We need a robotic pool cleaner for private pools up to 10 m long and 5 m deep. It's a corded, tracked machine that scrubs and vacuums the floor and walls by itself. Owners drop it in, leave it to run, then lift it out and empty it. Plan on 40,000 a year. It has to fit a garage shelf space 460 mm long, 410 mm wide and 270 mm high, and weigh no more than 7.5 kg out of the water.

It runs from our existing isolated poolside supply: 24 V DC, 7.5 A at most, with the only on/off switch. The robot should draw about 130 W. The cable is the 15 m floating two-core one, 8 mm across, and its 21 mm supply plug comes already fitted. I want 15 m3/h of water drawn off the floor, filtered to 100 microns, and at least 9 m/min of travel. It should hold 1 kg of wet debris in at least 2.5 litres, and be emptied from above without tools. It has to run straight and turn by itself.

It lives in chlorinated water, sand and sun, so IP68 for the electrics at full depth. People aren't gentle: allow 150 N on the carrying handle when it's lifted level, 180 N when it hangs nose up full of water, 100 N of pull on the cable, and 20 N pushing back an open lid. With the lid shut, a small child's finger (5.6 mm) mustn't reach the pump.

The designer's answer:

**What the pool asks for**

Five metres of water is 0.5 bar, or 0.05 N/mm², on anything sealed. The supply sets the power: 130 W at 24 V is 5.4 A, under its 7.5 A. The flow is 4.2 litres a second. I estimate that the robot weighs about 8 N under water, so traction matters more than lifting power.

**Design decisions**

1. **The pump stands ahead of the basket.** The motor unit with its impeller is about 157 mm high and the basket about 163 mm. Stacked, they come to 320 mm, over the 270 mm allowed. Side by side they fit between axles 305 mm apart. Water rises through a slot in the floor into the basket, passes outward through the mesh, and goes up through the impeller. A duct inside the lid takes it to a grille at the top rear, so the jet pushes the robot onto its tracks.

2. **One sealed box holds both motors and the board.** Separate pods would need a sealed cable between them. The box is glass-filled PP. Its top, 82 x 221 mm, carries 910 N at 5 m, so it has ribs inside. A 3 mm O-ring lies in a radial gap of about 2.3 mm, a squeeze of 23%, which does not depend on the force of the six clips. Only two shafts leave the box.

3. **One gearmotor drives both tracks and the brush.** It gives 1 N m at 110 rpm. A 12-tooth pinion in a 46-tooth ring inside the left front wheel turns that wheel at 28.7 rpm. With 382 mm of track per turn, that is 11 m/min.
   - The ring gets 3.8 N m before losses. Allowing 0.5 N m at the brush, which is 1.6 N m at the ring, leaves 2.2 N m, or 36 N of pull at a radius of 61 mm.
   - At the 2.5 N m peak the pinion pushes its shaft with 222 N, 25.6 mm from the middle of the bush. That is 113 MPa in the 8 mm stainless shaft.

4. **The brush is also the cross shaft.** A 14-tooth pinion at each end meshes with the front wheels' rings and carries drive to the right track. The brush turns at 94 rpm, so its tips run at 22.5 m/min, twice the ground speed. Soft TPE rings sit on a hexagonal PVC tube 36 mm across flats. The fins reach 0.7 mm below the treads, against a dip of 0.58 mm between two fins, so one always touches.

5. **A hinged foot does the steering.** A second gearmotor of this kind adds 350 g, another underwater shaft seal and 0.9 A, which makes 151 W. Two smaller motors would save the power but keep the extra seal. Instead, a TPU foot hangs in a well beside the right track. Pump suction holds it up while the robot runs straight. With the pump off it drops. Reversing then stands it upright, lifts the right track 2.5 mm, and the left track swings the robot round: 282 mm of radius at 183 mm/s is 90 degrees in about 2.4 s.

6. **An axial impeller suits high flow at low pressure.** It is 67 mm across, with three blades, at 3,000 rpm. At 15 m3/h and an estimated 0.13 bar the water takes 54 W. The motor's 0.28 N m gives 88 W, so the impeller and seals together must reach 61%. The motor hangs from a brass cap that reaches into the water and carries heat out.

7. **The basket lifts out and opens below.** It holds about 2.8 litres behind four mesh panels. A rubber valve over the inlet keeps debris in when the pump stops. The panels' ribs are bowed out to 7 mm to bear suction on a blinded cloth.

8. **Hands and cable pull on the shell.** The handle has two 4.2 mm screws. A 150 N lift acts 29 mm ahead of them and pries over the handle's back edge, 8.6 mm behind them: 150 x 37.6 / 8.6 is 656 N, or about 330 N a screw. A crimped stop on the cable bears on a clamp that hooks under the shell's rim, so the plug carries no pull. The entry is 21.6 mm wide to pass the supply plug.

**Making the pieces**

- Chassis, shell, lid, panels and handle: ASA, injection moulded, for sun. Walls are 3 mm in the chassis and 2.4 mm in the shell and lid, with draft.
- Wheels, gears, latch and clips: moulded acetal. The wheels run on HDPE bushes with 0.3 mm of play for sand.
- Tracks: TPU, moulded as closed loops 0.5% short, so they need no tensioner.
- Box, impeller, motor plate and cable clamp: PP-GF30. Hinge arms: PBT-GF30.
- Basket, shroud, inner shell and wheel covers: PP. Mesh frames are moulded onto woven polyester.
- Flaps, suction strips and grommet: moulded EPDM.
- Pump cap: turned brass CW602N, a grade that resists the loss of zinc. Wheel weight: sintered stainless, opposite the gearmotor for trim.
- Brush tube: sawn from extrusion and cross-drilled.
- Springs: coiled from stainless wire.
- Bought: motors, bearings, seals, O-rings, plugs and stainless screws.

**Wiring**

- The cable plugs into a keyed socket on the box, then a 7 A fuse.
- The board's three plugs differ, so none can be swapped.
- The gearmotor's leads form a 220 mm loop, so they are plugged in with the box open.
- The cable has a loop under the access cover, so the cover lifts off.

**Assembly and service**

1. Build the pump into the box top and the gearmotor into the base. Close the box, leak-test it, then add impeller and shroud.
2. Fit flap, strips, springs and foot to the chassis.
3. Lower the box in 22.5 mm right of its place, slide it left so its snout passes the wall, and drive two screws from below.
4. Fit shield and basket, then the finished hood with four screws. Open its lid, lift the access cover, plug in the cable and screw the cover down.
5. Fit brush, drive pinion, side panels, brush pinions, wheels, tracks and covers.
6. Close the float over the cable.

Two of the hood's screws are reached through 7 mm holes in the brush. To remove the motor unit, the left track, front wheel and drive pinion must also come off.

**Check against the brief**

The model doesn't yet have the changes called for below: it still lacks the EPDM lips and vent for the hood and duct, the seals for the gaps that let water past the cloth, the cable's swivel, the longer brush fins and the grades stabilised against sunlight.

- Size: met, about 414 x 366 x 243 mm in a space of 460 x 410 x 270.
- Mass: met, 6.5 kg against 7.5.
- Power: met by calculation, 130 W and 5.4 A.
- Flow of 15 m3/h: missed. I estimate 13, because some water returns through joints in the hood and duct. Soft EPDM lips must close those joints before release, with a small vent left for the air under the lid, which could otherwise all but float the robot; the flow then has to be measured, with the close vanes over the impeller in place.
- 100 microns: met by the cloth, missed at the joints. Gaps of 0.2 mm round the inlet collar and the basket's door, 0.3 mm round the box's snout and at the sides of the shield, 0.2 to 0.7 mm under the lid's edge and up to 1 mm at the side panels' clips let some water past the cloth. All of them must be sealed before release, and the basket must still slide freely.
- Debris: volume met, 2.8 litres against 2.5, emptied without tools; 1 kg to be tested.
- Speed: met by calculation at a full 24 V, 11 m/min against 9. What the 15 m cable takes off that has to be worked out from its cores.
- Reach: open. The far end of the floor is up to 11.2 m away in a straight line, which leaves 3.8 m of cable for the pool's width and the way to the supply; the buyer must say what these need.
- Walls: to be tested, and the largest risk. The jet leaves about 1,900 mm² of slots at 1.9 m/s, which is only 7 N of push. Even at a friction of 1, that can't hold 8 N of wet weight. Suction under the hull must supply the rest of the grip, and has to be worked out; if it falls short, the robot must be lighter in water or the jet faster.
- Straight running and turning: to be tested. The foot needs a floor friction of about 0.3. Every turn goes the same way round and twists the cable, so a swivel must be added; the model has none.
- IP68 at 5 m: to be tested.
- Chlorine, sand and sun: to be tested. The acetal, PP and TPU outside need grades stabilised against sunlight, which aren't specified yet.
- Handle, cable and lid loads: to be tested.
- Finger safety: met with the lid shut. Grille slots are 5.2 mm and the intake cage's gaps under 5.6 mm. With the lid open, the supply must be off. Someone will forget, so nine vanes stand over the impeller, 7 mm from middle to middle, and leave at most 5.4 mm, at the sides too; five vanes 11 mm apart would leave up to 11 mm. Two ribs across the vanes stiffen them against a finger that pushes them apart.
- 40,000 a year: nearly every piece that we make is moulded, which suits it; the tooling is not costed.

Other weak spots: the brush has only 0.13 mm to wear before contact becomes intermittent, so its fins must be made longer; the tunnel has 3 mm of room. Plain C360 brass can lose zinc in pool water, so the pump cap is of the resistant grade CW602N, which has still to be tried there. The pump winding may run near 110 °C, to be measured.

design.py (build123d, millimetres) builds the pieces and their assembly, and ends with product, the parts list, where each made piece names the folder of its shop programs. Its other words: bodies: what moves as one, the first standing still; joins: how the copies of a body hold; joints: a tree, each at 0 in the pose drawn; after: joints that move first; holds_by: the pair that keeps a setting, or hand, or load; stops: copies that meet at the end of a range; couples: gears, screws, belts and cables; rolls: how it runs on the floor; springs: their two ends; cables: drawn only; order: each copy with the way it comes from, and how far; show: about six seconds of the product at work; comes_out: pulls right out; along: threaded on before the wire is fixed; beside: lies by the product; limbs: a latch, tab or flap that bends as part of its piece; yearly: how many are made in a year; spec: the ratings, loads, sizes and flows of such a product; drives: what moves each axis; tools: tool points with their payload. Part 1 of 4:

FILE: design.py
"""Corded, tracked pool cleaner. The front axle is at x = 0, +x runs to the rear, and the cable side is -y."""

import math
from functools import cache
from itertools import accumulate

from build123d import *


CUT, KEEP = Mode.SUBTRACT, Mode.INTERSECT
SIDES = (-1, 1)
DRAFT = 0.6
WALL = 2.4  # shells and covers
TUB_WALL, BOX_WALL = 3, 2.6  # chassis and motor box
TUB_COVE, COVE, SMALL_COVE = TUB_WALL / 2, WALL / 2, 0.8  # radii of inside corners; the small one where room is short
SHUT_OFF = 5  # the lean of faces on which the halves of a mould close

# Wheels and tracks. Their pieces are built along z, outboard, with z = 0 at WHEEL_Y.
WHEELBASE, FRONT_Z, REAR_Z, WHEEL_Y = 305, 65, 44.2, 145
BAND, TREAD, TOOTH, GUIDE_TOOTH = 3, 2.7, 3.5, 7
TRACK_TEETH, FRONT_TEETH, REAR_TEETH = 92, 38, 25
TRACK_FROM, TRACK_TO, GUIDE_FROM, GUIDE_TO, DRUM = 1, 36, 26.5, 31.5, 25
FRONT_R, REAR_R = FRONT_Z - BAND - TREAD, REAR_Z - BAND - TREAD
STRETCH = 2.3  # the loop is moulded for axles so much closer together: 0.5% short, which gives it the pitch of the wheels and its tension
SPAN = math.hypot(WHEELBASE - STRETCH, FRONT_Z - REAR_Z)
TILT = -math.degrees(math.atan2(FRONT_Z - REAR_Z, WHEELBASE - STRETCH))
AXLES = [(0, FRONT_Z), (WHEELBASE, REAR_Z)]
STUB_D, STUB_END, STUB_BOSS, BUSH_D, HUB_D, HUB_END = 17.6, 27.3, -1.5, 21.6, 26, 27
COVER_R, COVER_FACE, CAP_R, REAR_FACE_R, REAR_FACE = 57.3, 38, 22.5, 35.5, 37
COVER_HOOKS, CAP_LUGS = (0, 90, 180, 270), (90, 210, 330)
HOOK_HALF, HOOK_TIP, HOOK_BARB, HOOK_R, BEAD_Z = 5, 25.4, 28.6, 48.8, 30  # the snaps of cover and cap
WEIGHT_SCREW_R, WEIGHT_FROM, WEIGHT_TO = 19.5, 4, 14

# Screws: thread-forming, in three sizes, with their clearance holes
SMALL, MEDIUM, LARGE = 2.9, 3.5, 4.2
CLEAR = {SMALL: 3.3, MEDIUM: 3.9, LARGE: 4.6}

# Gears, module 2: the drive pinion and both brush pinions run inside the rings of the front wheels
MODULE, SHIFT, BACKLASH, GEAR_FACE = 2, 0.3, 0.35, 11
RING_TEETH, DRIVE_TEETH, BRUSH_TEETH = 46, 12, 14
DRIVE_ANGLE, BRUSH_ANGLE = 20, 240
PINION_FROM, PINION_TO, PINION_HUB = -0.3, 9.9, (-8.5, 6.7)


def polar(radius, angle, centre=(0, 0)):
    return centre[0] + radius * math.cos(math.radians(angle)), centre[1] + radius * math.sin(math.radians(angle))


def tan(angle):
    return math.tan(math.radians(angle))


DRIVE_X, DRIVE_Z = polar(MODULE * (RING_TEETH - DRIVE_TEETH) / 2, DRIVE_ANGLE, AXLES[0])
BRUSH_X, BRUSH_Z = polar(MODULE * (RING_TEETH - BRUSH_TEETH) / 2, BRUSH_ANGLE, AXLES[0])

# Brush: its tips run at about twice the ground speed, and reach 0.7 below the treads of the tracks, more than the dip of 0.58 between two fins, so that one always bears.
BRUSH_R, FINS, BRUSH_RINGS, RING_PITCH, TUBE_AF, TUBE_WALL = 38, 18, 16, 15.5, 36, 3
TUBE_LENGTH, FIN_PITCH = BRUSH_RINGS * RING_PITCH + 0.4, 360 // FINS
DRIVER_D = 7  # the two front screws of the hood and their driver pass through the brush, which stays in place and floods there too
DRIVER_Y = 4 * RING_PITCH - DRIVER_D / 2
JOURNAL_D, BRUSH_BUSH_D, SOCKET_AF, SOCKET_FLOOR = 19, 23.5, 15, -28

# Chassis
FLOOR, TUB_TOP, TUB_NOSE, TUB_SIDE, TUB_REAR, TUB_CORNER = 10, 180, -36, 132.2, 263, 52
PANEL_WALL = 2.6
GUIDE_X, RIB_TOP, FLOOR_RIBS = 44, 21, ((108, 146, 192, 230), (-111, -48, 0, 48, 111))  # ribs that lead the basket in, and that stiffen the floor
END_GUIDE_Y, END_GUIDE_Z, END_GUIDE_PLAY = 79, 85, 0.3  # ribs before and behind the corner posts of the basket keep it upright
SIDE_LEAN, REAR_LEAN, LIP_Z, TUNNEL_R = 1.2, 5.4, 88, 41
ARM_FRONT, ARM_REAR = (0, 64.5, 53.5), (WHEELBASE, 45.5, 34.5)  # x, z, radius
CHEEK_Y, DISH_Y, ARM_Y, ARM_ROOT, ARM_SPLAY, ARM_ROUND = 129.6, 132, 144, (220, 103), 12, 7
FLUTE_PITCH = 5.5
TOWERS, TOWER_TOP = [(BRUSH_X, side * DRIVER_Y) for side in SIDES], 112
SHELL_SCREWS = [(283, -62), (283, 62)]
PANEL_CLIPS, PANEL_POSTS = [(100, 84), (195, 72), (47, 24)], [(86, 87), (114, 87), (181, 75), (209, 75), (80, 20), (140, 20), (209, 20)]
INLET_HALF, INLET_TOP, INLET_PLAY = (17, 72), 45, 0.2
SHIELD_X, SHIELD_RIBS = 1, (15, 54, 112)
STRIP_OFFSET, STRIP_PLUGS, STRIP_TABS, TAB_PITCH, TAB_WIDTH, TAB_TIP = 36, (-84, -28, 28, 84), 9, 25, 8, 3
PLUG_HOLE = 4.6  # for the pull-through plugs of rubber pieces
FLAP_Z, FLAP_PLUGS, DRAIN_WINDOWS = 76, (-63, -21, 21, 63), (-62.5, -37.5, -12.5, 12.5, 37.5, 62.5)
SPRING_Y, SPRING_SEAT, SPRING_BORE = 82, 16, 8.6

# Steering, with one drive motor. A foot hangs in a well by the right track. While the pump runs, suction holds it up on a window in the well (11 N mm against
# 0.2 of wet weight), and the robot runs straight either way. When the pump stops, it drops and trails. Reversing then digs it in (that takes a friction of 0.3),
# it lifts the right track, and the left track swings the robot round it, 90 degrees in about 2.4 s. Driving forward folds it again.
FOOT_PIVOT, FOOT_Y, FOOT_WIDTH, FOOT_TOE, FOOT_HUB, FOOT_PIN = (139, 56), 118.2, 20.6, 2.5, 4.2, 4
FOOT_LIFT, FOOT_STANDS, FOOT_SHUT, FOOT_HEEL = 2.5, 2, 38, 40  # the middle two are angles from plumb, toward the rear
FOOT_LENGTH = FOOT_PIVOT[1] + FOOT_LIFT - FOOT_TOE
FOOT_TRAILS = math.degrees(math.acos((FOOT_PIVOT[1] - FOOT_TOE) / FOOT_LENGTH))

# Skin: half outlines (x, y) from nose to tail at each height
SKIN = {
    74: [(-47, 0), (-45, 55), (-38, 103), (-28, 131), (-7, 151), (22, 158), (110, 159), (190, 157), (256, 149), (299, 128), (313, 70), (317, 0)],
    130: [(-35, 0), (-33, 55), (-24, 104), (-13, 130), (4, 148), (30, 154), (110, 153), (190, 151), (253, 144), (292, 124), (304, 68), (308, 0)],
    165: [(-23, 0), (-21, 54), (-12, 101), (0, 122), (17, 137), (43, 144), (112, 146), (188, 144), (248, 137), (284, 118), (296, 66), (299, 0)],
    200: [(-3, 0), (-1, 52), (7, 95), (17, 111), (34, 121), (60, 126), (116, 131), (184, 131), (237, 125), (270, 107), (283, 62), (286, 0)],
    228: [(21, 0), (23, 48), (30, 84), (39, 95), (54, 103), (77, 107), (120, 111), (180, 113), (226, 109), (257, 94), (271, 56), (274, 0)],
    250: [(45, 0), (47, 44), (53, 70), (61, 79), (74, 85), (93, 88), (124, 91), (176, 94), (217, 92), (245, 80), (259, 50), (263, 0)],
}
CROWN_X, CROWN_Z, CROWN_ALONG, CROWN_ACROSS = 187, 242.5, 520, 620
# Side views (x, z, radius) of the shell's lower edge, of the lid's seam, and of the trim
SKIRT = [(-60, 120, 0), (-24, 131, 0), (0, 136.5, 45), (135, 124, 300), (213, 137, 200), (279, 165, 12), (330, 165.6, 0)]
SEAM = [(62.5, 213, 0), (120, 222, 400), (190, 226.5, 400), (330, 226.5, 0)]
TRIM_EDGE = [(-70, 81, 0), (-24, 81, 0), (-10, 110, 0), (11, 131, 0), (57, 192, 4), (169, 216, 2), (178, 225.3, 0), (120, 221.7, 400), (60, 212.3, 200), (11, 201.5, 0), (-70, 201.5, 0)]
TRIM_ARCH = [(127.6, 60, 0), (127.6, 114, 12), (140, 130, 16), (156, 136, 0), (200, 136, 0), (200, 60, 0)]  # (y, z): its edge over the wheel
TRIM_INNER, TRIM_GAP, TRIM_WALL = ((103, 81), (111, 202)), 0.3, 2
TRIM_SCREWS, TRIM_PEG = [(12, 131, 150), (36, 123, 183)], (140, 217.5)
PANEL_FROM, PANEL_TO, PANEL_HALF, RECESS_FLOOR = 81, 176, 110, 139
HANDLE_HALF, HANDLE_BACK, HANDLE_TOP = 92, 20, 204.5
HANDLE_Z = PANEL_TO + WALL
HANDLE_SCREWS, GRIP_SCREWS = [(11, -83), (11, 83)], [(-15, -32), (-15, 32)]
DECK_Z, DECK_REAR, DECK_SCREWS, DIMPLE = 204, 100, [(80, -97), (80, 97)], (55, 101)
SCOOP_Z, TROUGH_Z = DECK_Z - 6, 212
CABLE_AT, CABLE_D = (46, -70), 8
CLAMP_SCREW, CLAMP_DROP, CLAMP_THICK, GROMMET_SQUEEZE, INSERT_BOSS = 16, 9, 4, 1.6, 10
ENTRY_D, GROMMET_R, CABLE_STOP, FOAM_TOP, FOAM_HEIGHT = 21.6, 12, (14, 8), 194, 68  # the 21 mm supply plug passes the entry

# Lid
LID_FRONT, LID_REAR, LID_GAP, LID_RELIEF, HINGE, LID_OPENS = 63, 273.9, 0.2, 0.7, (270, 211), 100
GRILLE_FROM, GRILLE_TO, GRILLE_HALF, SLATS, LID_GROOVES, LID_PIP = 215, 258, 35, 6, range(-54, 55, 18), (208, 22)
SLAT_FLARE, FRAME_FLARE = 14, 35  # the slots open toward the duct at these angles
LATCH_HALF, LATCH_FROM, LATCH_TO, LATCH_PIVOT, LATCH_OPENS = 59, 50, 70, (77, 218.5), 12
HOOK_Y, LATCH_SPRING, SADDLE_Y = (43, 50), (88, 55), 62
TRAY_FROM, TRAY_TO, TRAY_HALF, TRAY_FLOOR, TRAY_RIM, DUCT_HALF = 103, 233, 98, 190, 207, 38
TRAY_SCREWS, TRAY_TOWER = [(x, side * 59) for x in (150, 208) for side in SIDES], 212
TRAY_DRAINS = [(124, 140, 89, 92.5), (224.6, 228, 46, 62)]  # outside the collar of the basket, they flood and drain the rooms beside the duct
LATCH_WALL, LATCH_BARB = 2.9, DECK_Z - WALL - 0.2
SEAL_RIB, SHELF_Z = (98.2, 100), DECK_Z + 0.4
GOOSENECK, HINGE_PIN, HINGE_FOOT = (20.5, 25, 160, 70), 4.8, 4.4  # radii, start and sweep of the arc; the pin; the foot
HINGE_ARM_Y, HINGE_ARM_WIDTH, HINGE_FOOT_X, HINGE_FOOT_Z = 45.6, 12.6, 240, 221
HINGE_COVE = 1.5  # where the arc leaves the foot, beside the screw's head
BAR_SCREWS, BAR_Z = [(271, -22), (271, 22)], 201.4

# Basket, built about its own middle
BASKET_X, BASKET_HALF, BASKET_FLANGE, BASKET_FROM, BASKET_TO, BASKET_LEAN = 169, (61, 94), (65, 102), 34, 169, 1
BASKET_SCREWS = [(a * 59.5, b * 96.5) for a in SIDES for b in SIDES]
COLLAR_HALF, COLLAR_TOP, BAIL_Z, BAIL_PIN, DOOR_PIN = (54, 87), 189.8, 180.5, 4, 3
TIGHT, LOOSE = -0.06, 0.25  # holes for pins that are pressed in, and for pins that turn
MESH_HEIGHT, MESH_FRAME, MESH_CLOTH, LONG_PANEL, SHORT_PANEL, SILL_Z = 132.8, 2.6, 0.3, 160, 94, 46
MESH_RIB, RIB_RAMP, RIB_SPAN = 7, 14, (33, 116)  # the ribs are bowed out to bear the pump's suction on a blinded cloth, between the catch and the top of the window
DOOR_UNDER, DOOR_OPENS, CATCH_X, CATCH_Z, CATCH_BARB, CATCH_OPENS = 31.7, 90, -59.5, 58, 2.4, 6
DOOR_HINGE, DOOR_LUG_Y, VALVE_Z, VALVE_X, VALVE_THICK, VALVE_PLUGS = (55.2, 29.5), 76, 52, INLET_HALF[0] - 4, 1.6, (-56, 0, 56)

# Sealed motor unit
BOX_ROWS = [(27, 31, 94.6, 119.9), (45, 30.8, 94.8, 120.1), (76, 14, 95.1, 120.4), (118, 13.4, 95.7, 121)]  # z, front, rear, left
BOX_Y, BOX_RIM, BOX_FLANGE, BOX_LID, BOX_CORD = -10.5, 118, 4.6, 3, 3
GLAND, GLAND_Z, FLANGE_FROM, FLANGE_TO = 2.25, 114, 108, 111  # the O-ring is squeezed sideways between the base's rim and the top's skirt
BOX_SCREWS, BOX_CLIPS, SCREW_POCKET = [(50, -85), (76, 72)], (-92, -38, 68), 3.8
RUNNERS, RUNNER, RAIL_TOP = (32.4, 93.2), 2, 18  # the box stands on ribs under its walls, astride the rails of the floor
WALL_RIBS, TOP_RIBS = (-106, -78, -54, -24, 0, 26, 52, 82), (-104, -86, -54, -32, 32, 54, 78)  # for the 0.5 bar at 5 m
SNOUT_D, SNOUT_END, BUSH_Y, GEARBOX_FACE, GEARMOTOR_LENGTH = 21, 135.5, 120.2, 113.3, 78
PLATE, PLATE_TAIL, GEARBOX_HOLES = 4, (40, 55, 40), [polar(15.5, angle) for angle in (-90, -30, 30, 90)]  # M3 on a circle of 31
MOTOR_OFFSET, MOTOR_ANGLE, LOWER_SEAT, WAVE_WASHER = 7, 40, 36.5, 1.2
SHAFT_END = WHEEL_Y + PINION_HUB[1] - 0.2 - GEARBOX_FACE
MOTOR_X, MOTOR_Z = polar(MOTOR_OFFSET, MOTOR_ANGLE, (DRIVE_X, DRIVE_Z))
GEARBOX_D, MOTOR_D, SADDLE_AT = 37, 36, -48
PUMP_X, PUMP_D, PUMP_FROM, CAP_FROM, CAP_TO, SPIGOT_D = 63, 57, 33, 107, 130, 24
CAP_SCREWS, TIE_R, TIE_SEAT, SHAFT_D, SHAFT_AF = [polar(16.5, angle) for angle in range(0, 360, 90)], 24.5, 37.5, 8, 6
SEAL_TRACK, SEAL_WIDTH, PUMP_END = 7.94, 7, (7.2, 5.6)  # the bearing passes clear over the track, and the lips over the flats (diameter, across flats)
CAP_PILOT, CAP_BEARING, CAP_SEAL, CAP_BORE = (44, 2), (21.99, 7), (16, 2 * SEAL_WIDTH), 14  # diameters and depths
CAP_HOLE, TIE_HOLE = ((4, 7.2), (3.3, 8.6)), ((3, 6.5), (2.5, 7.6))  # diameter and depth of thread and drill; both are blind
STACK_FROM, STACK_TO = 58, 98  # the iron of the pump's armature
IMPELLER_FROM, IMPELLER_TO, IMPELLER_R, IMPELLER_HUB, IMPELLER_WALL = 152, 170, 33.5, 34, 2.2
BLADES, BLADE_ARC, BLADE_THICK, BLADE_EDGE = 3, 90, 2, 0.8
ROOT_PITCH, TIP_PITCH = (40, 74), (34, 48)  # at the leading and the trailing edge of a blade
SHROUD_BORE, SHROUD_TOP, SHROUD_LEG_Y, SHROUD_FOOT = 68, 185.4, 47, 133
CAGE_R, CAGE_PITCH = SHROUD_BORE / 2 + 1.5, 12  # its gaps are under 5.6, the finger of a small child
BOARD_THICK = 1.6
BOARD_AT, BOARD_SIZE, BOARD_HOLES = (54, 66, 106), (68, 56), [(a * 29, b * 23) for a in SIDES for b in SIDES]
CONNECTORS = {"J1": (-17, 21), "J2": (-2, 21), "J3": (17, 21)}  # supply, drive, pump: on the board, which hangs face down
# No plug fits another's header: JST VH with two ways, JST XH with two, and JST VH with three, the middle one empty
POLE_PITCH, POLE_HOLE = {"J1": 3.96, "J2": 2.5, "J3": 7.92}, {"J1": 1.7, "J2": 1, "J3": 1.7}
CONNECTOR_SIZE = {"J1": (8.6, 8.5, 16), "J2": (7.4, 5.8, 10), "J3": (11.8, 8.5, 16)}  # with the plug on
ELBOW_ANGLE, ELBOW_Z, ELBOW_REACH, SOCKET_FLATS = 200, 17, 22, 14.8
FLOAT_LENGTH, FLOAT_R, FLOAT_AT = 124, 32, (250, 290)


# Features


def spot(axis, u, v, w):
    """The point at w along the axis; u and v are the two other coordinates, in the order x, y, z."""
    return Vector(*{"x": (w, u, v), "y": (u, w, v), "z": (u, v, w)}[axis])


def rect(u0, u1, v0, v1, radius=0):
    return [(u0, v0, radius), (u1, v0, radius), (u1, v1, radius), (u0, v1, radius)]


def centred(half_u, half_v, radius=0, at=(0, 0)):
    return rect(at[0] - half_u, at[0] + half_u, at[1] - half_v, at[1] + half_v, radius)


def both(half):
    """A half outline, completed by its mirror image."""
    return half + [(u, -v, *radius) for u, v, *radius in reversed(half) if v]


def hexagon(across_flats):
    return [polar(across_flats / math.sqrt(3), angle) for angle in range(0, 360, 60)]


def outline(axis, corners, w, inset=0.0):
    """A closed wire through corners (u, v, radius), drawn in by inset."""
    points = [Vector(*corner[:2]) for corner in corners]
    hand = math.copysign(1, sum(a.cross(b).Z for a, b in zip(points, points[1:] + points[:1])))
    marks = []
    for i, corner in enumerate(corners):
        come, go = (points[i] - points[i - 1]).normalized(), (points[(i + 1) % len(points)] - points[i]).normalized()
        tip = points[i] + Vector(-come.Y - go.Y, come.X + go.X) * (hand * inset / (1 + come.dot(go)))
        bend = math.atan2(come.cross(go).Z, come.dot(go))
        if len(corner) > 2 and corner[2]:
            radius = max(corner[2] - inset * hand * math.copysign(1, bend), 0.3)
            reach, bulge = radius * math.tan(abs(bend) / 2), radius / math.cos(bend / 2) - radius
            marks.append([tip - come * reach, tip + (go - come).normalized() * bulge, tip + go * reach])
        else:
            marks.append([tip])
    marks = [[spot(axis, p.X, p.Y, w) for p in mark] for mark in marks]
    edges = []
    for mark, following in zip(marks, marks[1:] + marks[:1]):
        if len(mark) > 1:
            edges.append(Edge.make_three_point_arc(*mark))
        edges.append(Edge.make_line(mark[-1], following[0]))
    return Wire(edges)


def ruled(wires):
    """A loft with straight sides, whose flat sides are true planes."""
    faces = []
    for face in Solid.make_loft(wires, ruled=True).faces():
        corners = [Vector(v) for v in face.vertices()]
        straight = face.geom_type == GeomType.BSPLINE and all(abs(e.length - (e @ 1 - e @ 0).length) < 1e-7 for e in face.edges())
        if straight and abs((corners[1] - corners[0]).cross(corners[2] - corners[0]).normalized().dot(corners[-1] - corners[0])) < 1e-7:
            face = Face(Wire([Edge.make_line(e @ 0, e @ 1) for e in face.edges()]))
        faces.append(face)
    return Solid(Shell(faces))


def prism(axis, corners, start, end, draft=DRAFT, inset=0.0):
    """An outline extruded from start to end; it narrows by the draft, or widens if that is negative."""
    first = outline(axis, corners, start, inset)
    if not draft:
        return Solid.extrude(Face(first), spot(axis, 0, 0, end - start))
    return ruled([first, outline(axis, corners, end, inset + abs(end - start) * tan(draft))])


def block(x0, x1, y0, y1, z0, z1):
    return prism("z", rect(x0, x1, y0, y1), z0, z1, 0)


def post(axis, at, diameter, start, end, draft=DRAFT):
    """A boss or cored hole that has its diameter at start and narrows toward end."""
    plane, length = Plane(spot(axis, *at, start), z_dir=spot(axis, 0, 0, end - start)), abs(end - start)
    if not draft:
        return Solid.make_cylinder(diameter / 2, length, plane)
    return Solid.make_cone(diameter / 2, diameter / 2 - length * tan(draft), length, plane)


def boss(axis, at, screw, tip, root):
    """The boss for a thread-forming screw, from its tip to its root."""
    return post(axis, at, 2.1 * screw, tip, root, -DRAFT)


def pilot(axis, at, screw, mouth, end):
    """Its cored pilot hole, with a lead-in."""
    way = math.copysign(1, end - mouth)
    return post(axis, at, 0.8 * screw, mouth, end, 0.55) + post(axis, at, 0.8 * screw + 0.8, mouth, mouth + way * 0.8, 35)


def turned(profile):
    """A profile (r, z) revolved about z; a third number rounds that corner."""
    with BuildPart() as part:
        with BuildSketch(Plane.XZ) as section:
            Polygon(*(corner[:2] for corner in profile), align=None)
            for r, z, radius in (corner for corner in profile if len(corner) > 2):
                fillet(section.vertices().sort_by_distance((r, z))[0], radius)
        revolve(axis=Axis.Z)
    return part.part.solid()


def rounded(shape, radius, where):
    """Rounds the edges whose middles pass the test. The edges of a room become the inside corners of the walls round it."""
    return shape.solid().fillet(radius, [edge for edge in shape.edges() if where(edge @ 0.5)])


def near(a, b):
    return abs(a - b) < 0.01


def around(shape, angles):
    return [shape.rotate(Axis.Z, angle) for angle in angles]


def pair(*shapes):
    """Features of the right side, with their mirror images."""
    return [*shapes, *(shape.mirror(Plane.XZ) for shape in shapes)]


def cogs(count, root, crest, root_width, crest_width, first=0.0):
    """The corners of a ring of straight-sided teeth."""
    steps = [(root, -root_width), (crest, -crest_width), (crest, crest_width), (root, root_width)]
    return [polar(r, first + 360 * k / count + math.degrees(math.asin(width / 2 / r))) for k in range(count) for r, width in steps]


def involute(teeth, root, tip, extra):
    """A face with involute teeth, the first on +x; extra is added to their thickness on the pitch circle."""
    pitch, pressure = MODULE * teeth / 2, math.radians(20)
    base = pitch * math.cos(pressure)
    thick = MODULE * (math.pi / 2 + 2 * SHIFT * math.tan(pressure)) + extra
    inv = lambda a: math.tan(a) - a
    half = lambda r: math.degrees(thick / 2 / pitch + inv(pressure) - inv(math.acos(min(base / r, 1))))
    low = max(root, base + 0.05)
    flank = (low, (low + tip) / 2, tip)
    edges = []
    for k in range(teeth):
        mid, step = 360 * k / teeth, 360 / teeth
        edges.append(Edge.make_three_point_arc(*(polar(r, mid - half(r)) for r in flank)))
        edges.append(Edge.make_line(polar(tip, mid - half(tip)), polar(tip, mid + half(tip))))
        edges.append(Edge.make_three_point_arc(*(polar(r, mid + half(r)) for r in reversed(flank))))
        a, b = polar(low, mid + half(low)), polar(low, mid + step - half(low))
        edges.append(Edge.make_three_point_arc(a, polar(root, mid + step / 2), b) if low > root else Edge.make_line(a, b))
    return Face(Wire(edges))


def gear(teeth, root, tip, extra, start, end):
    """Pinion teeth, or the gaps of a ring; both narrow outboard by the same draft, so that their flanks meet all across."""
    slim = (end - start) * tan(DRAFT)
    return ruled([involute(teeth, root - k * slim, tip - k * slim, extra - 2.4 * k * slim).outer_wire().moved(Pos(Z=z)) for k, z in ((-0.5, start), (0.5, end))])


def pinion_teeth(teeth):
    pitch = MODULE * teeth / 2
    return gear(teeth, pitch - MODULE * (1.25 - SHIFT), pitch + MODULE * (1 + SHIFT), -BACKLASH / 2, PINION_FROM, PINION_TO)


def flatted(diameter, across_flats, start, end, draft=0, play=0.0):
    """A shaft or bore along z with two flats, toward +x and -x."""
    flat = prism("z", rect((across_flats + play) / 2, 12, -12, 12), start, end, -draft)
    return post("z", (0, 0), diameter + play, start, end, draft).cut(*around(flat, (0, 180)))


# Chassis


def tub_side(z):
    return TUB_SIDE + (z - FLOOR) * tan(SIDE_LEAN)


def tub_rear(z):
    return TUB_REAR + (z - FLOOR) * tan(REAR_LEAN)


def tub_plan(z, inset=0.0, forward=0.0):
    nose = TUB_NOSE - (z - FLOOR) * tan(SIDE_LEAN) - forward
    return outline("z", both([(nose, 80, 150), (nose + 16, tub_side(z), 4), (tub_rear(z), tub_side(z), TUB_CORNER)]), z, inset)


@cache
def tub(inset=0.0):
    return ruled([tub_plan(z, inset) for z in (FLOOR + inset, TUB_TOP)])


def tub_flare():
    """Above the lip, the open front of the tub leans forward."""
    return ruled([tub_plan(z, forward=(z - LIP_Z + 2) * tan(SHUT_OFF)) for z in (LIP_Z - 1, TUB_TOP)])


@cache
def underside(grow=0.0):
    """The brush tunnel, the two screw towers over it, and the inlet collar."""
    rear, top = BRUSH_X + TUNNEL_R, BRUSH_Z + TUNNEL_R
    tunnel = prism("y", [(-70, 0), (rear + 0.6, 0), (rear - 0.6, top, TUNNEL_R), (-70, top)], -140, 140, 0, -grow)
    towers = [post("z", at, 10 + 2 * grow, 60, TOWER_TOP - TUB_WALL + grow, 0.8) for at in TOWERS]
    collar = prism("z", centred(*INLET_HALF, 5, (BASKET_X, 0)), FLOOR - 1, INLET_TOP + 1 - grow / TUB_WALL, DRAFT, (TUB_WALL - grow) * 0.8)
    return tunnel.fuse(*towers), collar


def collar_chamfer():
    """What the lead-in takes off the top of the inlet collar."""
    plan, z = centred(*INLET_HALF, 5, (BASKET_X, 0)), INLET_TOP - 2
    return prism("z", plan, z, INLET_TOP + 1, 0, -1) - prism("z", plan, z, INLET_TOP + 1, 30, 0.2)


def screw_pockets(grow=0.0):
    """The heads of the motor unit's screws lie in these, above the underside."""
    return [post("z", at, 9 + 2 * grow, FLOOR - 1, FLOOR + SCREW_POCKET + grow, 1) for at in BOX_SCREWS]


def foot_point(along, back, angle):
    """A point of the foot as (x, z), when it hangs at that angle."""
    return polar(back, angle, polar(along, angle - 90, FOOT_PIVOT))


def well_front(z):
    return FOOT_PIVOT[0] - FOOT_HUB - 0.5 - (FOOT_PIVOT[1] + 5 - z) * tan(DRAFT)


def foot_well(grow=0.0):
    """Open below. The foot stands against its front wall, and shuts on its sloping rear wall."""
    (x, z), low = FOOT_PIVOT, FLOOR - 4
    seat = [foot_point(along, FOOT_TOE, FOOT_SHUT) for along in (66, 12)]
    side = prism("y", [(well_front(low), low), *seat, (x + 5, z + 5), (well_front(z + 5), z + 5)], 90, 140, 0, -grow)
    return side & prism("z", centred(90, FOOT_WIDTH / 2 + 0.9 + grow, at=(x, FOOT_Y)), FLOOR - 1, z + 12, 0.55)


def foot_window():
    return prism("z", centred(8, 7, 2, (FOOT_PIVOT[0] + 25, FOOT_Y - 0.5)), FLOOR + 4, FOOT_PIVOT[1], -1) - foot_well()


def foot_pin_hole():
    return post("y", FOOT_PIVOT, FOOT_PIN + TIGHT, 102, ARM_Y, 0)


def below_skirt(drop):
    return prism("y", [(x, z - drop, r) for x, z, r in SKIRT] + [(330, -20), (-60, -20)], -200, 200, 0)


def arm_plan(y, inset):
    """The side view of an arm: two circles and their tangents."""
    (x0, z0, r0), (x1, z1, r1) = ARM_FRONT, ARM_REAR
    way = math.degrees(math.atan2(z1 - z0, x1 - x0))
    open_by = math.degrees(math.acos((r0 - r1) / math.hypot(x1 - x0, z1 - z0)))
    draw = inset + (y - DISH_Y) * tan(DRAFT) * (-1 if inset else 1)
    front = [spot("y", *polar(r0 - draw, way + a, (x0, z0)), y) for a in (-open_by, 180, open_by)]
    rear = [spot("y", *polar(r1 - draw, way + a, (x1, z1)), y) for a in (open_by, 0, -open_by)]
    return Wire([Edge.make_three_point_arc(*front), Edge.make_line(front[2], rear[0]), Edge.make_three_point_arc(*rear), Edge.make_line(rear[2], front[0])])


def splayed(offset):
    """All that lies outboard of the rear arm's inner face, which opens toward the rear."""
    x, y = ARM_ROOT[0], ARM_ROOT[1] + offset / math.cos(math.radians(ARM_SPLAY))
    return prism("z", [(x, y), (x + 200, y + 200 * tan(ARM_SPLAY)), (x + 200, 260), (x, 260)], -20, 260, 0)


def cheek_side():
    """All that lies outboard of the front cheek's inner face."""
    return prism("x", [(CHEEK_Y + 30 * tan(DRAFT), -20), (260, -20), (260, 260), (CHEEK_Y - 250 * tan(DRAFT), 260)], -120, ARM_ROOT[0], 0)


def arm(inset=0.0):
    """The right arm, from the front cheek to the rear axle; with an inset, the room inside its rim."""
    hull = ruled([arm_plan(y, inset) for y in (95, ARM_Y + inset)])
    rear = hull & splayed(inset)
    inner = rear.faces().sort_by(lambda face: face.normal_at().Y)[0]
    rear = rear.solid().fillet(ARM_ROUND - inset, [edge for edge in inner.edges() if edge.center().X > ARM_ROOT[0] + 1])
    return rear + (hull & (block(-120, ARM_ROOT[0], 100, 260, 0, 200) if inset else cheek_side()))


def dish():
    """The hollow of the right arm. Its floor is the side of the tub, and beside the brush the cheek."""
    side = ruled([outline("z", both([(-120, tub_side(z)), (tub_rear(z), tub_side(z), TUB_CORNER)]), z) for z in (0, TUB_TOP)])
    along = rounded(arm(TUB_WALL) - side, TUB_COVE, lambda p: p.Y < ARM_Y - 8 and 10 < p.X < TUB_REAR - 4)
    cheek = rounded(arm(TUB_WALL) & block(-120, 60, DISH_Y, 260, 0, 200), TUB_COVE, lambda p: near(p.Y, DISH_Y) and p.X < 59)
    return along + (cheek & (underside()[0] + block(-120, TUB_NOSE + 13, 100, 160, 0, 200)))


def flutes():
    """The V-grooves of the right half of the tub."""
    rise = Vector(tan(REAR_LEAN), tan(SIDE_LEAN), 1)
    hub = Vector(TUB_REAR - TUB_CORNER, TUB_SIDE - TUB_CORNER, FLOOR)
    steps = round(TUB_CORNER * math.pi / 2 / FLUTE_PITCH)
    places = [(Vector(TUB_REAR, y, FLOOR), 0, Vector(rise.X, rise.Y * y / hub.Y, 1)) for y in (FLUTE_PITCH * (k + 0.5) for k in range(round(hub.Y / FLUTE_PITCH - 0.5)))]
    places += [(hub + Vector(*polar(TUB_CORNER, a)), a, rise) for a in (90 * (k + 0.5) / steps for k in range(steps))]
    places += [(Vector(hub.X - FLUTE_PITCH * (k + 0.5), TUB_SIDE, FLOOR), 90, rise) for k in range(13)]
    grooves = []
    for foot, angle, way in places:
        out, along = Vector(*polar(1, angle)), Vector(*polar(1, angle + 90))
        start = foot + way * (max(FLAP_Z + 8, 118 - foot.X * 0.145 + 10 * (angle > 25)) - FLOOR)
        vee = Face(Wire.make_polygon([start - out * 0.7, start + out * 0.2 + along * 2.3, start + out * 0.2 - along * 2.3]))
        grooves.append(Solid.extrude(vee, way * (TUB_TOP - start.Z)))
    return grooves


def nose_flutes():
    """The ribbed band over the brush."""
    grooves, way = [], Vector(-tan(SIDE_LEAN), 0, 1)
    for y in (FLUTE_PITCH * (k + 0.5) for k in range(19)):
        x = TUB_NOSE + (max(y - 58, 0) ** 2 / 295 if y < 101 else (y - 80) * 0.306)
        start = Vector(x, y, FLOOR) + way * 55
        slant = max(y - 58, 0) / 150
        grooves.append(Solid.extrude(Face(Wire.make_polygon([start + (0.7, 0), start + (-0.3 + 2.3 * slant, 2.3), start + (-0.3 - 2.3 * slant, -2.3)])), way * 26))
    return grooves


def ledge():
    """The flange round the tub's rim: the shell stands on it, and it keeps the pump from drawing past the basket."""
    top = [(-20, 131.7, 0)] + [(x, z - 0.02, r) for x, z, r in SKIRT[2:]]
    strips = [outline("y", top + [(x, z - thick, r) for x, z, r in reversed(top)], y) for y, thick in ((-165, 1.9), (0, 3.6), (165, 1.9))]
    return ruled(strips) & skin(0.8)


def stub(at):
    """A hollow axle stub with its screw boss, four gussets and the two tabs that key the bush."""
    x, z = at
    tip, shoulder = WHEEL_Y + STUB_END, WHEEL_Y - 2
    with BuildPart() as part:
        add(post("y", at, STUB_D - 0.6, tip, 115, -0.55))
        add([prism("y", centred(*half, at=at), shoulder, 115, -DRAFT) for half in ((14, 0.8), (0.8, 14))])
        add(prism("y", centred(0.8, 11.5, at=at), shoulder, shoulder + 1.4))
        add(post("y", at, 13, tip, 115, 0.55), mode=CUT)
        add(boss("y", at, MEDIUM, WHEEL_Y + STUB_BOSS, 115))
        add(pilot("y", at, MEDIUM, WHEEL_Y + STUB_BOSS, 115), mode=CUT)
        add(prism("y", rect(x - 1.7, x + 1.7, z, z + 12), tip + 1, tip - 2.5), mode=CUT)
    return part.part


def clip_slots():
    """Through the right wall, for the clips of the side panel."""
    return [prism("y", rect(x - 5.5, x + 5.5, z, z + 3.2), ARM_Y, 126) for x, z in PANEL_CLIPS]


def snout_hole():
    return post("y", (DRIVE_X, DRIVE_Z), SNOUT_D + 0.6, -ARM_Y, -126)


def rear_holes():
    """The drain windows and the holes for the flap's plugs."""
    windows = [prism("x", rect(y - 10, y + 10, 36, 66, 2), 274, 257, 1) for y in DRAIN_WINDOWS]
    return windows + [post("x", (y, FLAP_Z + 0.15), PLUG_HOLE + 0.3, 274, 262) for y in FLAP_PLUGS]


def tub_mouth():
    """The front wall ends at its lip."""
    sides = [(side * (tub_side(z) - TUB_WALL), z) for side, z in ((-1, LIP_Z), (1, LIP_Z), (1, TUB_TOP), (-1, TUB_TOP))]
    return (tub_flare() & prism("x", sides, -60, -10, 0)) - underside(TUB_WALL + 0.1)[0]


def floor_ribs():
    """A grid under the basket, open round the inlet."""
    across, along = FLOOR_RIBS
    ribs = [prism("z", centred(0.9, 112, at=(x, 0)), FLOOR + 2, RIB_TOP) for x in across]
    for y in along:
        spans = [(across[0], across[-1])] if abs(y) > INLET_HALF[1] else [across[:2], across[2:]]
        ribs += [prism("z", rect(*span, y - 0.9, y + 0.9), FLOOR + 2, RIB_TOP) for span in spans]
    return ribs


def end_guides():
    """Before and behind the right end of the basket; their slopes lead it onto the inlet collar."""
    y, foot = END_GUIDE_Y, FLOOR + 2
    reach = BASKET_HALF[0] - (BASKET_TO - END_GUIDE_Z) * tan(BASKET_LEAN) + END_GUIDE_PLAY
    guides = []
    for way, back, top in ((-1, 66, 100), (1, 83, 118)):
        slim = (top - foot) * tan(0.55)
        side = [(reach - (END_GUIDE_Z - foot) * tan(0.55), foot), (back, foot), (back - slim, top), (back - slim - 1.5, top), (reach, END_GUIDE_Z)]
        guides.append(prism("y", [(BASKET_X + way * u, z) for u, z in side], y - 3, y + 3, 0) & prism("z", centred(99, 0.75, at=(BASKET_X, y)), top, foot, -0.55))
    return guides + [prism("z", rect(BASKET_X - 66, BASKET_X - 63, y, y + 14), foot, END_GUIDE_Z, 0.55)]


def box_rails():
    """The motor unit slides to the left along these, up to the stop, where its bosses stand over the screws."""
    (front, rear), left, gap = RUNNERS, BOX_ROWS[0][3], RUNNER / 2 + 0.3
    plans = [rect(front + gap, front + gap + 1.8, -left, 100), rect(rear - gap - 1.8, rear - gap, -left, 100), rect(front - 2, rear + 2, -left - 1.8, -left)]
    return [prism("z", plan, FLOOR + 2, RAIL_TOP) for plan in plans]


def tub_corner():
    """The side walls slope back behind the trims."""
    return pair(prism("y", [(-60, LIP_Z + 6), (-17, LIP_Z + 6), (-5, 136), (-60, 136)], 100, 150, 0))


def shield_slot():
    """Two ribs on the right wall, between which the shield slides down."""
    return [prism("z", rect(x - 1.2, x + 1.2, 126, 132.6), 75, top, 0.55) for x, top in ((SHIELD_X - 1.3, 88), (SHIELD_X + WALL + 1.3, 130))]


def make_chassis():
    outer = (tub().cut(*underside(), *tub_corner()) & below_skirt(1)) + pair(arm())
    outer = rounded(outer, SMALL_COVE, lambda p: near(abs(p.Y), tub_side(p.Z)) and 50 < p.X < 150 and LIP_Z < p.Z < 120)  # where the arms leave the tub
    outer = rounded(outer, TUB_COVE, lambda p: 100 < abs(p.Y) < CHEEK_Y and 0 < p.X < 30 and 20 < p.Z < LIP_Z)  # the ends of the tunnel
    well = rounded(foot_well(WALL), WALL, lambda p: p.Z > FLOOR and p.Y < FOOT_Y + 5)
    inner = tub(TUB_WALL).cut(*underside(TUB_WALL), well, *screw_pockets(TUB_WALL))
    inner = rounded(inner, TUB_COVE, lambda p: near(p.Z, FLOOR + TUB_WALL) or (p.Z < LIP_Z and (p.X < 30 or (p.Y > CHEEK_Y - 1 and p.X < 185))))
    sleeve = post("y", (BRUSH_X, BRUSH_Z), BRUSH_BUSH_D + 5, WHEEL_Y - 2, DISH_Y - 0.5, -DRAFT)
    bush_seat = post("y", (BRUSH_X, BRUSH_Z), BRUSH_BUSH_D + 0.2, WHEEL_Y - 1, 126)
    sleeve_key = prism("y", centred(1.2, 0.9, at=(BRUSH_X, BRUSH_Z - 13.3)), WHEEL_Y - 2.1, WHEEL_Y - 0.9)
    stubs = [stub(AXLES[0]) & block(-30, 30, DISH_Y - 0.5, 200, 0, 200), stub(AXLES[1]) & splayed(TUB_WALL - 0.5)]
    guide = [(86, FLOOR + 2), (106, FLOOR + 2), (100, 62), (97, 62), (92.6, 54), (92, DOOR_UNDER), (87, DOOR_UNDER)]
    guides = [prism("x", guide, x - 2, x + 2, 0) & prism("z", rect(x - 1.2, x + 1.2, 80, 110), FLOOR + 2, 63, 0.55) for x in (BASKET_X - GUIDE_X, BASKET_X + GUIDE_X)]
    spring = (BASKET_X, SPRING_Y)
    grip = post("z", spring, SPRING_BORE + 0.3, SPRING_SEAT, SPRING_SEAT + 3) + post("z", spring, SPRING_BORE + 0.2, SPRING_SEAT + 3, SPRING_SEAT + 6, 10)  # the end coil is stretched over it
    spring_seat = post("z", spring, 13, FLOOR + 2, SPRING_SEAT) + grip - post("z", spring, 4.6, SPRING_SEAT + 6, FLOOR + 2)
    screw_holes = [post("z", at, CLEAR[MEDIUM], z - 4, z + 1, 0) for places, z in ((TOWERS, TOWER_TOP), (SHELL_SCREWS, SKIRT[-2][1])) for at in places]
    screw_holes += [post("z", at, CLEAR[LARGE], FLOOR, FLOOR + SCREW_POCKET + TUB_WALL + 1, 0) for at in BOX_SCREWS]
    plug_holes = [post("z", (BASKET_X + side * STRIP_OFFSET, y), PLUG_HOLE, FLOOR, FLOOR + TUB_WALL + 1, 0) for side in SIDES for y in STRIP_PLUGS]
    with BuildPart() as part:
        add(outer.cut(*pair(*flutes(), *nose_flutes())))
        add(ledge().cut(tub(1.2), *tub_corner()))
        add([inner, tub_mouth(), *pair(dish())], mode=CUT)
        add([*pair(*stubs, sleeve + sleeve_key, *guides, *end_guides(), spring_seat, *shield_slot()), *floor_ribs(), *box_rails()])
        add([foot_well(), foot_window(), foot_pin_hole(), collar_chamfer(), *screw_pockets()], mode=CUT)
        add([*pair(bush_seat, *clip_slots()), snout_hole(), *rear_holes(), *screw_holes, *plug_holes], mode=CUT)
    return part.part


def make_turning_foot():
    """Hangs plumb from its pivot, along -y; z runs across it. Its heel meets the front wall of the well."""
    wall = well_front(foot_point(FOOT_HEEL, 0, FOOT_STANDS)[1])
    heel = foot_point(FOOT_HEEL, 0, FOOT_STANDS)[0] - wall
    with BuildPart() as part:
        with BuildSketch():
            with Locations((0, -FOOT_LENGTH / 2)):
                SlotCenterToCenter(FOOT_LENGTH, 2 * FOOT_TOE, rotation=90)
            Circle(FOOT_HUB)
            with Locations((-heel / 2, -FOOT_HEEL)):
                Rectangle(heel, 3)
        extrude(amount=FOOT_WIDTH / 2, both=True)
        add([post("z", (0, 0), FOOT_PIN + LOOSE, 0, side * FOOT_WIDTH / 2, -DRAFT) for side in SIDES], mode=CUT)
    return part.part


def make_shield():
    """Shuts the hull behind the front panel, so that the pump draws through the basket. Its ribs lean on the motor box."""
    wall = [(130.3, BRUSH_Z + math.sqrt((TUNNEL_R + TUB_WALL) ** 2 - (SHIELD_X - BRUSH_X) ** 2), TUB_COVE + 0.3), (131.5, 136.3), (138.8, 136.3), (133.1, 145), (126, 155), (118.5, 165), (111.8, 173.3)]
    recess_edge = [(73.4, 173.3), (71, 165), (67.2, 145.8), (58, 136.3)]
    edge = wall + recess_edge
    with BuildPart() as part:
        add(prism("x", edge + [(-y, *rest) for y, *rest in reversed(edge)], SHIELD_X, SHIELD_X + WALL))
        add(pair(*(prism("x", rect(y - 0.8, y + 0.8, 80, 133), SHIELD_X + 2, BOX_ROWS[-1][1] - BOX_FLANGE - 0.4) for y in SHIELD_RIBS)))
    return part.part


def side_panel_body(inset):
    """The panel's face with its lower bulge and its rear pocket, moved in by inset."""
    root = [(55, 14.4, 3), (272, 14.4, 3), (264, 46, 8), (112, 70, 45), (66, 52, 25)]
    tip = [(62, 15, 3), (266, 15, 3), (262, 24, 4), (112, 33, 45), (70, 27, 8)]
    bulge = ruled([outline("y", [(x, z, r if r > inset + 1 else 0) for x, z, r in plan], y - inset, 0.85 * inset) for plan, y in ((root, ARM_Y - 1), (tip, ARM_Y + 25))])
    face = block(20, 320, 110, ARM_Y - inset, 0, 140) + bulge
    return face - prism("y", [(228, 55, 4), (264, 49, 3), (270, 72, 3), (228, 77, 4)], ARM_Y + 1, ARM_Y - 6 - inset, 10, -inset)


def clip_catch(z):
    return tub_side(z) - TUB_WALL - 0.1


def make_side_panel_right():
    plan = Solid.extrude(Face(arm_plan(DISH_Y, TUB_WALL + 0.2)), (0, 40, 0))
    plan = plan.cut(post("y", AXLES[0], 108, 120, 180, 0), post("y", AXLES[1], 44, 120, 180, 0), block(-70, 40, 120, 180, 0, 140), block(296, 350, 120, 180, 0, 140))
    outer = rounded(side_panel_body(0), COVE, lambda p: near(p.Y, ARM_Y - 6))
    inner = rounded(side_panel_body(PANEL_WALL), PANEL_WALL / 2, lambda p: near(p.Y + PANEL_WALL, ARM_Y + 25) or (p.Y > ARM_Y and p.Z < 17.5) or (near(p.Y + PANEL_WALL, ARM_Y) and 220 < p.X < 275 and 46 < p.Z < 82))
    with BuildPart() as part:
        add(outer - inner)
        add(plan, mode=KEEP)
        for x, z in PANEL_CLIPS:
            add(prism("y", rect(x - 5, x + 5, z + 0.15, z + 2.15), ARM_Y - 2, clip_catch(z) - 3))
            add(prism("x", [(clip_catch(z), z - 0.8), (clip_catch(z), z + 1), (clip_catch(z) - 3, z + 1), (clip_catch(z) - 3, z + 0.3), (clip_catch(z) - 0.6, z - 0.8)], x - 4.5, x + 4.5, 0))
        for x, z in PANEL_POSTS:  # standoffs on the wall of the tub
            add(prism("y", centred(0.8, 5, at=(x, z)), tub_side(z + 5) + 0.02, ARM_Y + 25, -0.55) & side_panel_body(PANEL_WALL / 2))
    return part.part


def make_side_panel_left():
    return make_side_panel_right().mirror(Plane.XZ)


def plug(through):
    """A pull-through plug of a rubber piece, pointing to +z from the face that lies on the wall."""
    return turned([(0, -0.5), (2.1, -0.5), (2.1, through + 0.1), (3.1, through + 0.1), (3.1, through + 0.7), (1.4, through + 3.5), (0, through + 3.5)])

def make_drain_flap():
    """Hangs from its plugs along y = 0; z points into the tub."""
    with BuildPart() as part:
        with BuildSketch():
            with Locations((0, -20)):
                RectangleRounded(160, 52, 4)
        extrude(amount=-2.2)
        with BuildSketch(Plane.XZ.offset(13)):
            with BuildLine():
                Line((-76, -2), (76, -2))
                ThreePointArc((76, -2), (0, -12), (-76, -2))
            make_face()
        extrude(amount=2.8)
        with BuildSketch(Plane.XY.offset(-2.2)):
            with Locations((0, -37)):
                with GridLocations(4, 0, 37, 1):
                    Rectangle(1.6, 13, rotation=-20)
        extrude(amount=-1)
        with Locations([(y, 0) for y in FLAP_PLUGS]):
            add(plug(TUB_WALL))
    return part.part


def make_suction_strip():
    """Soft tabs speed the water up along the floor; debris passes through the gaps between them, 17 wide and 8 high."""
    with BuildPart() as part:
        add(block(-5, 5, -104, 104, -2, 0))
        with GridLocations(0, TAB_PITCH, 1, STRIP_TABS):
            add(prism("z", centred(0.7, TAB_WIDTH / 2 - 0.05), -2, TAB_TIP - FLOOR, 2))
        with Locations([(0, y) for y in STRIP_PLUGS]):
            add(plug(TUB_WALL))
    return part.part


# Wheels and tracks


def track_spot(run):
    """The place and outward angle on the band's middle, run along it from the nose."""
    front, rear = FRONT_R + BAND / 2, REAR_R + BAND / 2
    lean = math.asin((front - rear) / SPAN)
    nose, straight, tail = front * (math.pi / 2 + lean), SPAN * math.cos(lean), rear * (math.pi / 2 - lean)
    run, way = (run, 1) if run <= 0.5 else (1 - run, -1)
    run *= 2 * (nose + straight + tail)
    angle = 180 - math.degrees(min(run, nose) / front + max(run - nose - straight, 0) / rear)
    if run <= nose + straight:
        x, y = polar(max(run - nose, 0), angle - 90, polar(front, angle))
    else:
        x, y = polar(rear, angle, (SPAN, 0))
    return Location((x, way * y), way * angle)


def make_track():
    def loop(grow):
        reach = math.degrees(math.acos((FRONT_R - REAR_R) / SPAN))
        front, rear = [polar(FRONT_R + grow, a) for a in (-reach, 180, reach)], [polar(REAR_R + grow, a, (SPAN, 0)) for a in (reach, 0, -reach)]
        return Wire([Edge.make_three_point_arc(*front), Edge.make_line(front[2], rear[0]), Edge.make_three_point_arc(*rear), Edge.make_line(rear[2], front[0])])

    inner = -BAND / 2
    tooth = prism("z", both([(0, 2.6), (inner - TOOTH, 1.8)]), TRACK_FROM, GUIDE_FROM, 0)
    guide = prism("z", both([(0, 2.6), (inner - GUIDE_TOOTH + 0.8, 1.7), (inner - GUIDE_TOOTH, 1)]), GUIDE_FROM, GUIDE_TO, 0)
    tread = prism("z", both([(0, 5), (BAND / 2 + TREAD, 1.2)]), TRACK_FROM, TRACK_TO, 0)
    with BuildPart() as part:
        with BuildSketch(Plane.XY.offset(TRACK_FROM)):
            add(Face(loop(BAND), [loop(0)]))
        extrude(amount=TRACK_TO - TRACK_FROM)
        with Locations([track_spot(k / TRACK_TEETH) for k in range(TRACK_TEETH)]):
            add(tooth + guide)
        with Locations([track_spot(k / TRACK_TEETH) for k in range(0, TRACK_TEETH, 2)]):
            add(tread)
    return part.part


def drum(teeth, radius, start, end):
    """The toothed drum of a wheel, with a groove on +x."""
    return prism("z", cogs(teeth, radius - TOOTH - 0.3, radius, 3.4, 2.9, 180 / teeth), start, end, 0.55)


def hub_bore():
    return post("z", (0, 0), BUSH_D + 0.3, 0, HUB_END, 0.55) + post("z", (0, 0), BUSH_D + 1.3, 0, 1, 45)


def hook_windows():
    return around(prism("x", rect(-HOOK_HALF - 1.2, HOOK_HALF + 1.2, HOOK_TIP + 0.2, HOOK_BARB + 0.15), 47, 75, -DRAFT), COVER_HOOKS)


def make_front_wheel():
    web, ring = GEAR_FACE + WALL, MODULE * RING_TEETH / 2
    with BuildPart() as part:
        add(drum(FRONT_TEETH, FRONT_R, 0, DRUM))
        add([post("z", (0, 0), 106.6, 0, GEAR_FACE), post("z", (0, 0), 106.8, DRUM, web)], mode=CUT)
        add(turned([(40, 0), (51.2, 0), (51.3, GEAR_FACE), (40, GEAR_FACE)]))
        add(around(prism("z", rect(50.6, 54, -0.8, 0.8), GEAR_FACE, 0.5), (360 * (k + 0.25) / (FRONT_TEETH // 2) for k in range(FRONT_TEETH // 2))))  # ribs behind the ring gear
        add(gear(RING_TEETH, ring - 1.1, ring + MODULE * (1.25 + SHIFT), BACKLASH / 2, 0, GEAR_FACE), mode=CUT)
        add(turned([(49, web), (51.3, web), (51.05, 34), (49.25, 34)]))
        add(turned([(0, 0), (HUB_D / 2, 0), (HUB_D / 2 + 0.1, GEAR_FACE), (HUB_D / 2 + 0.1, web), (HUB_D / 2 - 0.1, HUB_END), (0, HUB_END)]))
        add(around(prism("z", [(21, -5, 3), (41, -21, 4), (45, 0, 44), (41, 21, 4), (21, 5, 3)], GEAR_FACE, web, 0), COVER_HOOKS), mode=CUT)
        for y in (-4.2, 4.2):
            add(around(prism("z", rect(12, 49.6, y - 0.8, y + 0.8), web, 22), range(45, 360, 90)))
        add([hub_bore(), *hook_windows()], mode=CUT)
    return part.part


def make_front_cover():
    with BuildPart() as part:
        back = [(0, 35.8), (44, 35.8), (46, 34.1), (51.3, 34.1), (COVER_R, 34.6)]
        rim = [(COVER_R, 36.8), (COVER_R - 1.2, COVER_FACE), (53, COVER_FACE), (52.2, 37.3), (51.2, 37.3), (50.4, COVER_FACE)]
        dimple = [(2, COVER_FACE), (1.4, 37.4), (0, 37.4)]
        add(turned(back + rim + dimple))
        barb = [(HOOK_R - 1.3, HOOK_TIP), (HOOK_R - 0.1, HOOK_TIP), (HOOK_R + 1.1, HOOK_BARB - 0.9), (HOOK_R + 1.1, HOOK_BARB), (HOOK_R, HOOK_BARB)]
        hook = prism("y", barb + [(HOOK_R, 34.5), (HOOK_R - 1.4, 34.5)], -HOOK_HALF, HOOK_HALF, 0)
        add(around(hook, COVER_HOOKS))
    return part.part


def lug_windows():
    return around(ruled([outline("z", rect(inner, outer, -half, half), z) for inner, outer, half, z in ((20.9, 23.5, 3.7, 20), (21.8, 23.35, 3.05, 31))]), CAP_LUGS)


def make_rear_wheel():
    web = HUB_END - WALL
    with BuildPart() as part:
        add(drum(REAR_TEETH, REAR_R, DRUM + 1, 0))
        add(turned([(0, 0), (40, 0), (40, DRUM - 0.2), (31, DRUM + 1), (0, DRUM + 1)]), mode=KEEP)
        add(turned([(0, DRUM), (31, DRUM), (31, 32.4, SMALL_COVE), (REAR_FACE_R, 33.2), (REAR_FACE_R, 35.8), (REAR_FACE_R - 1.2, REAR_FACE), (0, REAR_FACE)]))
        add(turned([(HUB_D / 2 - 0.1, 0), (32.6, 0), (32.3, 23, COVE), (28.8, 23.6), (28.6, 34.6, COVE), (25.6, 34.6, COVE), (25.4, web), (HUB_D / 2 + 0.2, web, COVE)]), mode=CUT)
        add(rounded(post("z", (0, 0), 2 * CAP_R + 1.7, REAR_FACE, HUB_END), COVE, lambda p: near(p.Z, HUB_END)), mode=CUT)
        add(around(prism("y", [(22.5, 31), (23.6, 31), (23.6, 34), (22.5, 32)], -3, 3, 0), CAP_LUGS))
        add([boss("z", (side * WEIGHT_SCREW_R, 0), SMALL, WEIGHT_TO, web + 0.5) for side in SIDES])
        add([pilot("z", (side * WEIGHT_SCREW_R, 0), SMALL, WEIGHT_TO, web + 0.6) for side in SIDES], mode=CUT)
        add([hub_bore(), *lug_windows()], mode=CUT)
    return part.part


def pry_notch():
    """A blade goes in here, under the face of the cap."""
    return prism("z", rect(-3, 3, -CAP_R - 1, 2.7 - CAP_R), REAR_FACE - 3.5, REAR_FACE + 1, -2)


def make_rear_cap():
    with BuildPart() as part:
        with BuildSketch(Plane.XZ):
            skirt = [(0, 35), (20.6, 35), (20.9, 27.6), (22.2, 27.6), (CAP_R + 0.5, BEAD_Z - 0.4), (CAP_R + 0.5, BEAD_Z + 0.4), (CAP_R - 0.1, BEAD_Z + 1), (CAP_R - 0.2, 36.4)]
            face = [(21.7, REAR_FACE), (8.6, REAR_FACE), (8.2, 36.5), (7.6, 36.5), (7.2, REAR_FACE), (0, REAR_FACE)]
            Polygon(*skirt, *face, align=None)
        revolve(axis=Axis.Z)
        add(pry_notch(), mode=CUT)
        add(block(CAP_R, CAP_R + 1, -6, 6, BEAD_Z - 3, BEAD_Z + 2), mode=CUT)  # a flat on the bead takes the gate
    return part.part


def make_wheel_bush():
    with BuildPart() as part:
        add(post("z", (0, 0), 26, -2, -0.3, 0))
        add(post("z", (0, 0), BUSH_D, -0.3, HUB_END, 0.55))
        add([post("z", (0, 0), STUB_D + 0.1, -2, HUB_END, 0.55), block(-1, 1, -11.8, 11.8, -2, -0.5)], mode=CUT)
    return part.part


def make_retaining_disc():
    hole = CLEAR[MEDIUM] / 2
    with BuildPart() as part:
        with BuildSketch(Plane.XZ):
            outside = [(hole, STUB_BOSS), (5.6, STUB_BOSS), (6.05, STUB_BOSS + 0.5), (6.35, STUB_END), (HUB_D / 2, STUB_END)]
            inside = [(HUB_D / 2, STUB_END + 2.2), (4.4, STUB_END + 2.2), (4.1, STUB_BOSS + 2.2), (hole, STUB_BOSS + 2.2)]
            Polygon(*outside, *inside, align=None)
        revolve(axis=Axis.Z)
        add(block(-1.5, 1.5, 5.5, 8.2, STUB_END - 2.2, STUB_END))
    return part.part


def make_wheel_weight():
    """In the right rear wheel, it offsets the gearmotor, so that the flooded robot sinks upright."""
    with BuildPart() as part:
        with BuildSketch(Plane.XY.offset(WEIGHT_FROM)):
            Circle(31)
            Circle(HUB_D / 2 + 0.5, mode=CUT)
            with GridLocations(2 * WEIGHT_SCREW_R, 0, 2, 1):
                Circle(CLEAR[SMALL] / 2, mode=CUT)
        extrude(amount=WEIGHT_TO - WEIGHT_FROM)
    return part.part


# Brush and pinions


def make_brush_ring():  # the finned sleeve is a stack of these rings, one for each row of slit tabs
    with BuildPart() as part:
        add(post("z", (0, 0), 45.4, 0, RING_PITCH))
        add(around(prism("z", [(21.5, -0.9), (BRUSH_R, -0.6), (BRUSH_R, 0.6), (21.5, 0.9)], 0, RING_PITCH - 1, 0.55), range(0, 360, FIN_PITCH)))
        add([prism("z", hexagon(TUBE_AF + 0.05), RING_PITCH, 0, -0.55), prism("z", centred(DRIVER_D / 2, 27), RING_PITCH, RING_PITCH - DRIVER_D)], mode=CUT)
    return part.part


def make_brush_tube():
    with BuildPart() as part:
        with BuildSketch():
            Polygon(*hexagon(TUBE_AF), align=None)
            Polygon(*hexagon(TUBE_AF - 2 * TUBE_WALL), align=None, mode=CUT)
        extrude(amount=TUBE_LENGTH / 2, both=True)
        add([post("y", (0, side * DRIVER_Y), DRIVER_D, -TUBE_AF, TUBE_AF, 0) for side in SIDES], mode=CUT)
    return part.part


def make_brush_adapter():
    seat, bore = TUBE_LENGTH / 2 - WHEEL_Y, TUBE_AF - 2 * TUBE_WALL
    floor = SOCKET_FLOOR - 0.6  # the pinion seats on a pad in its middle, clear of the gate on the pinion's end
    socket = prism("z", hexagon(SOCKET_AF + 0.2), seat + 2.3, floor) - post("z", (0, 0), 8.4, floor, SOCKET_FLOOR, 10)
    socket_boss = boss("z", (0, 0), MEDIUM, SOCKET_FLOOR - 13, SOCKET_FLOOR - 2)
    room = prism("z", [(*corner, 2 * COVE) for corner in hexagon(bore - 4)], seat - 16, seat)
    room -= [prism("z", [(*corner, COVE) for corner in hexagon(SOCKET_AF + 4.6)], seat, floor - 2.2), socket_boss]
    room = rounded(room, COVE, lambda p: near(p.Z, seat) or (near(p.Z, floor - 2.2) and math.hypot(p.X, p.Y) < 5))
    with BuildPart() as part:
        add(post("z", (0, 0), 46, seat, seat + 2.3, 0))
        add(prism("z", hexagon(bore + 0.04), seat, seat - 16))
        add(socket_boss)
        add(room, mode=CUT)
        add([socket, pilot("z", (0, 0), MEDIUM, SOCKET_FLOOR, SOCKET_FLOOR - 13)], mode=CUT)
    return part.part


def make_brush_bush():
    with BuildPart() as part:
        add([post("z", (0, 0), 28.5, -2, PINION_FROM - 0.5, 0), post("z", (0, 0), BRUSH_BUSH_D, -2, -17.9)])
        add([post("z", (0, 0), JOURNAL_D + 0.3, PINION_FROM, -17.9), block(-1.4, 1.4, -15, -12.2, -2, 0)], mode=CUT)
    return part.part


def make_brush_pinion():
    shoulder = -18.3
    with BuildPart() as part:
        add(pinion_teeth(BRUSH_TEETH))
        add([post("z", (0, 0), JOURNAL_D, PINION_FROM, shoulder), prism("z", hexagon(SOCKET_AF), shoulder, SOCKET_FLOOR)])
        add(turned([(0, PINION_TO), (9.4, PINION_TO), (9.3, 2), (7.3, 2), (7.1, -16), (5.3, -16), (5.15, SOCKET_FLOOR + 2.2), (0, SOCKET_FLOOR + 2.2)]), mode=CUT)
        add(post("z", (0, 0), CLEAR[MEDIUM], SOCKET_FLOOR, shoulder, 0), mode=CUT)
    return part.part
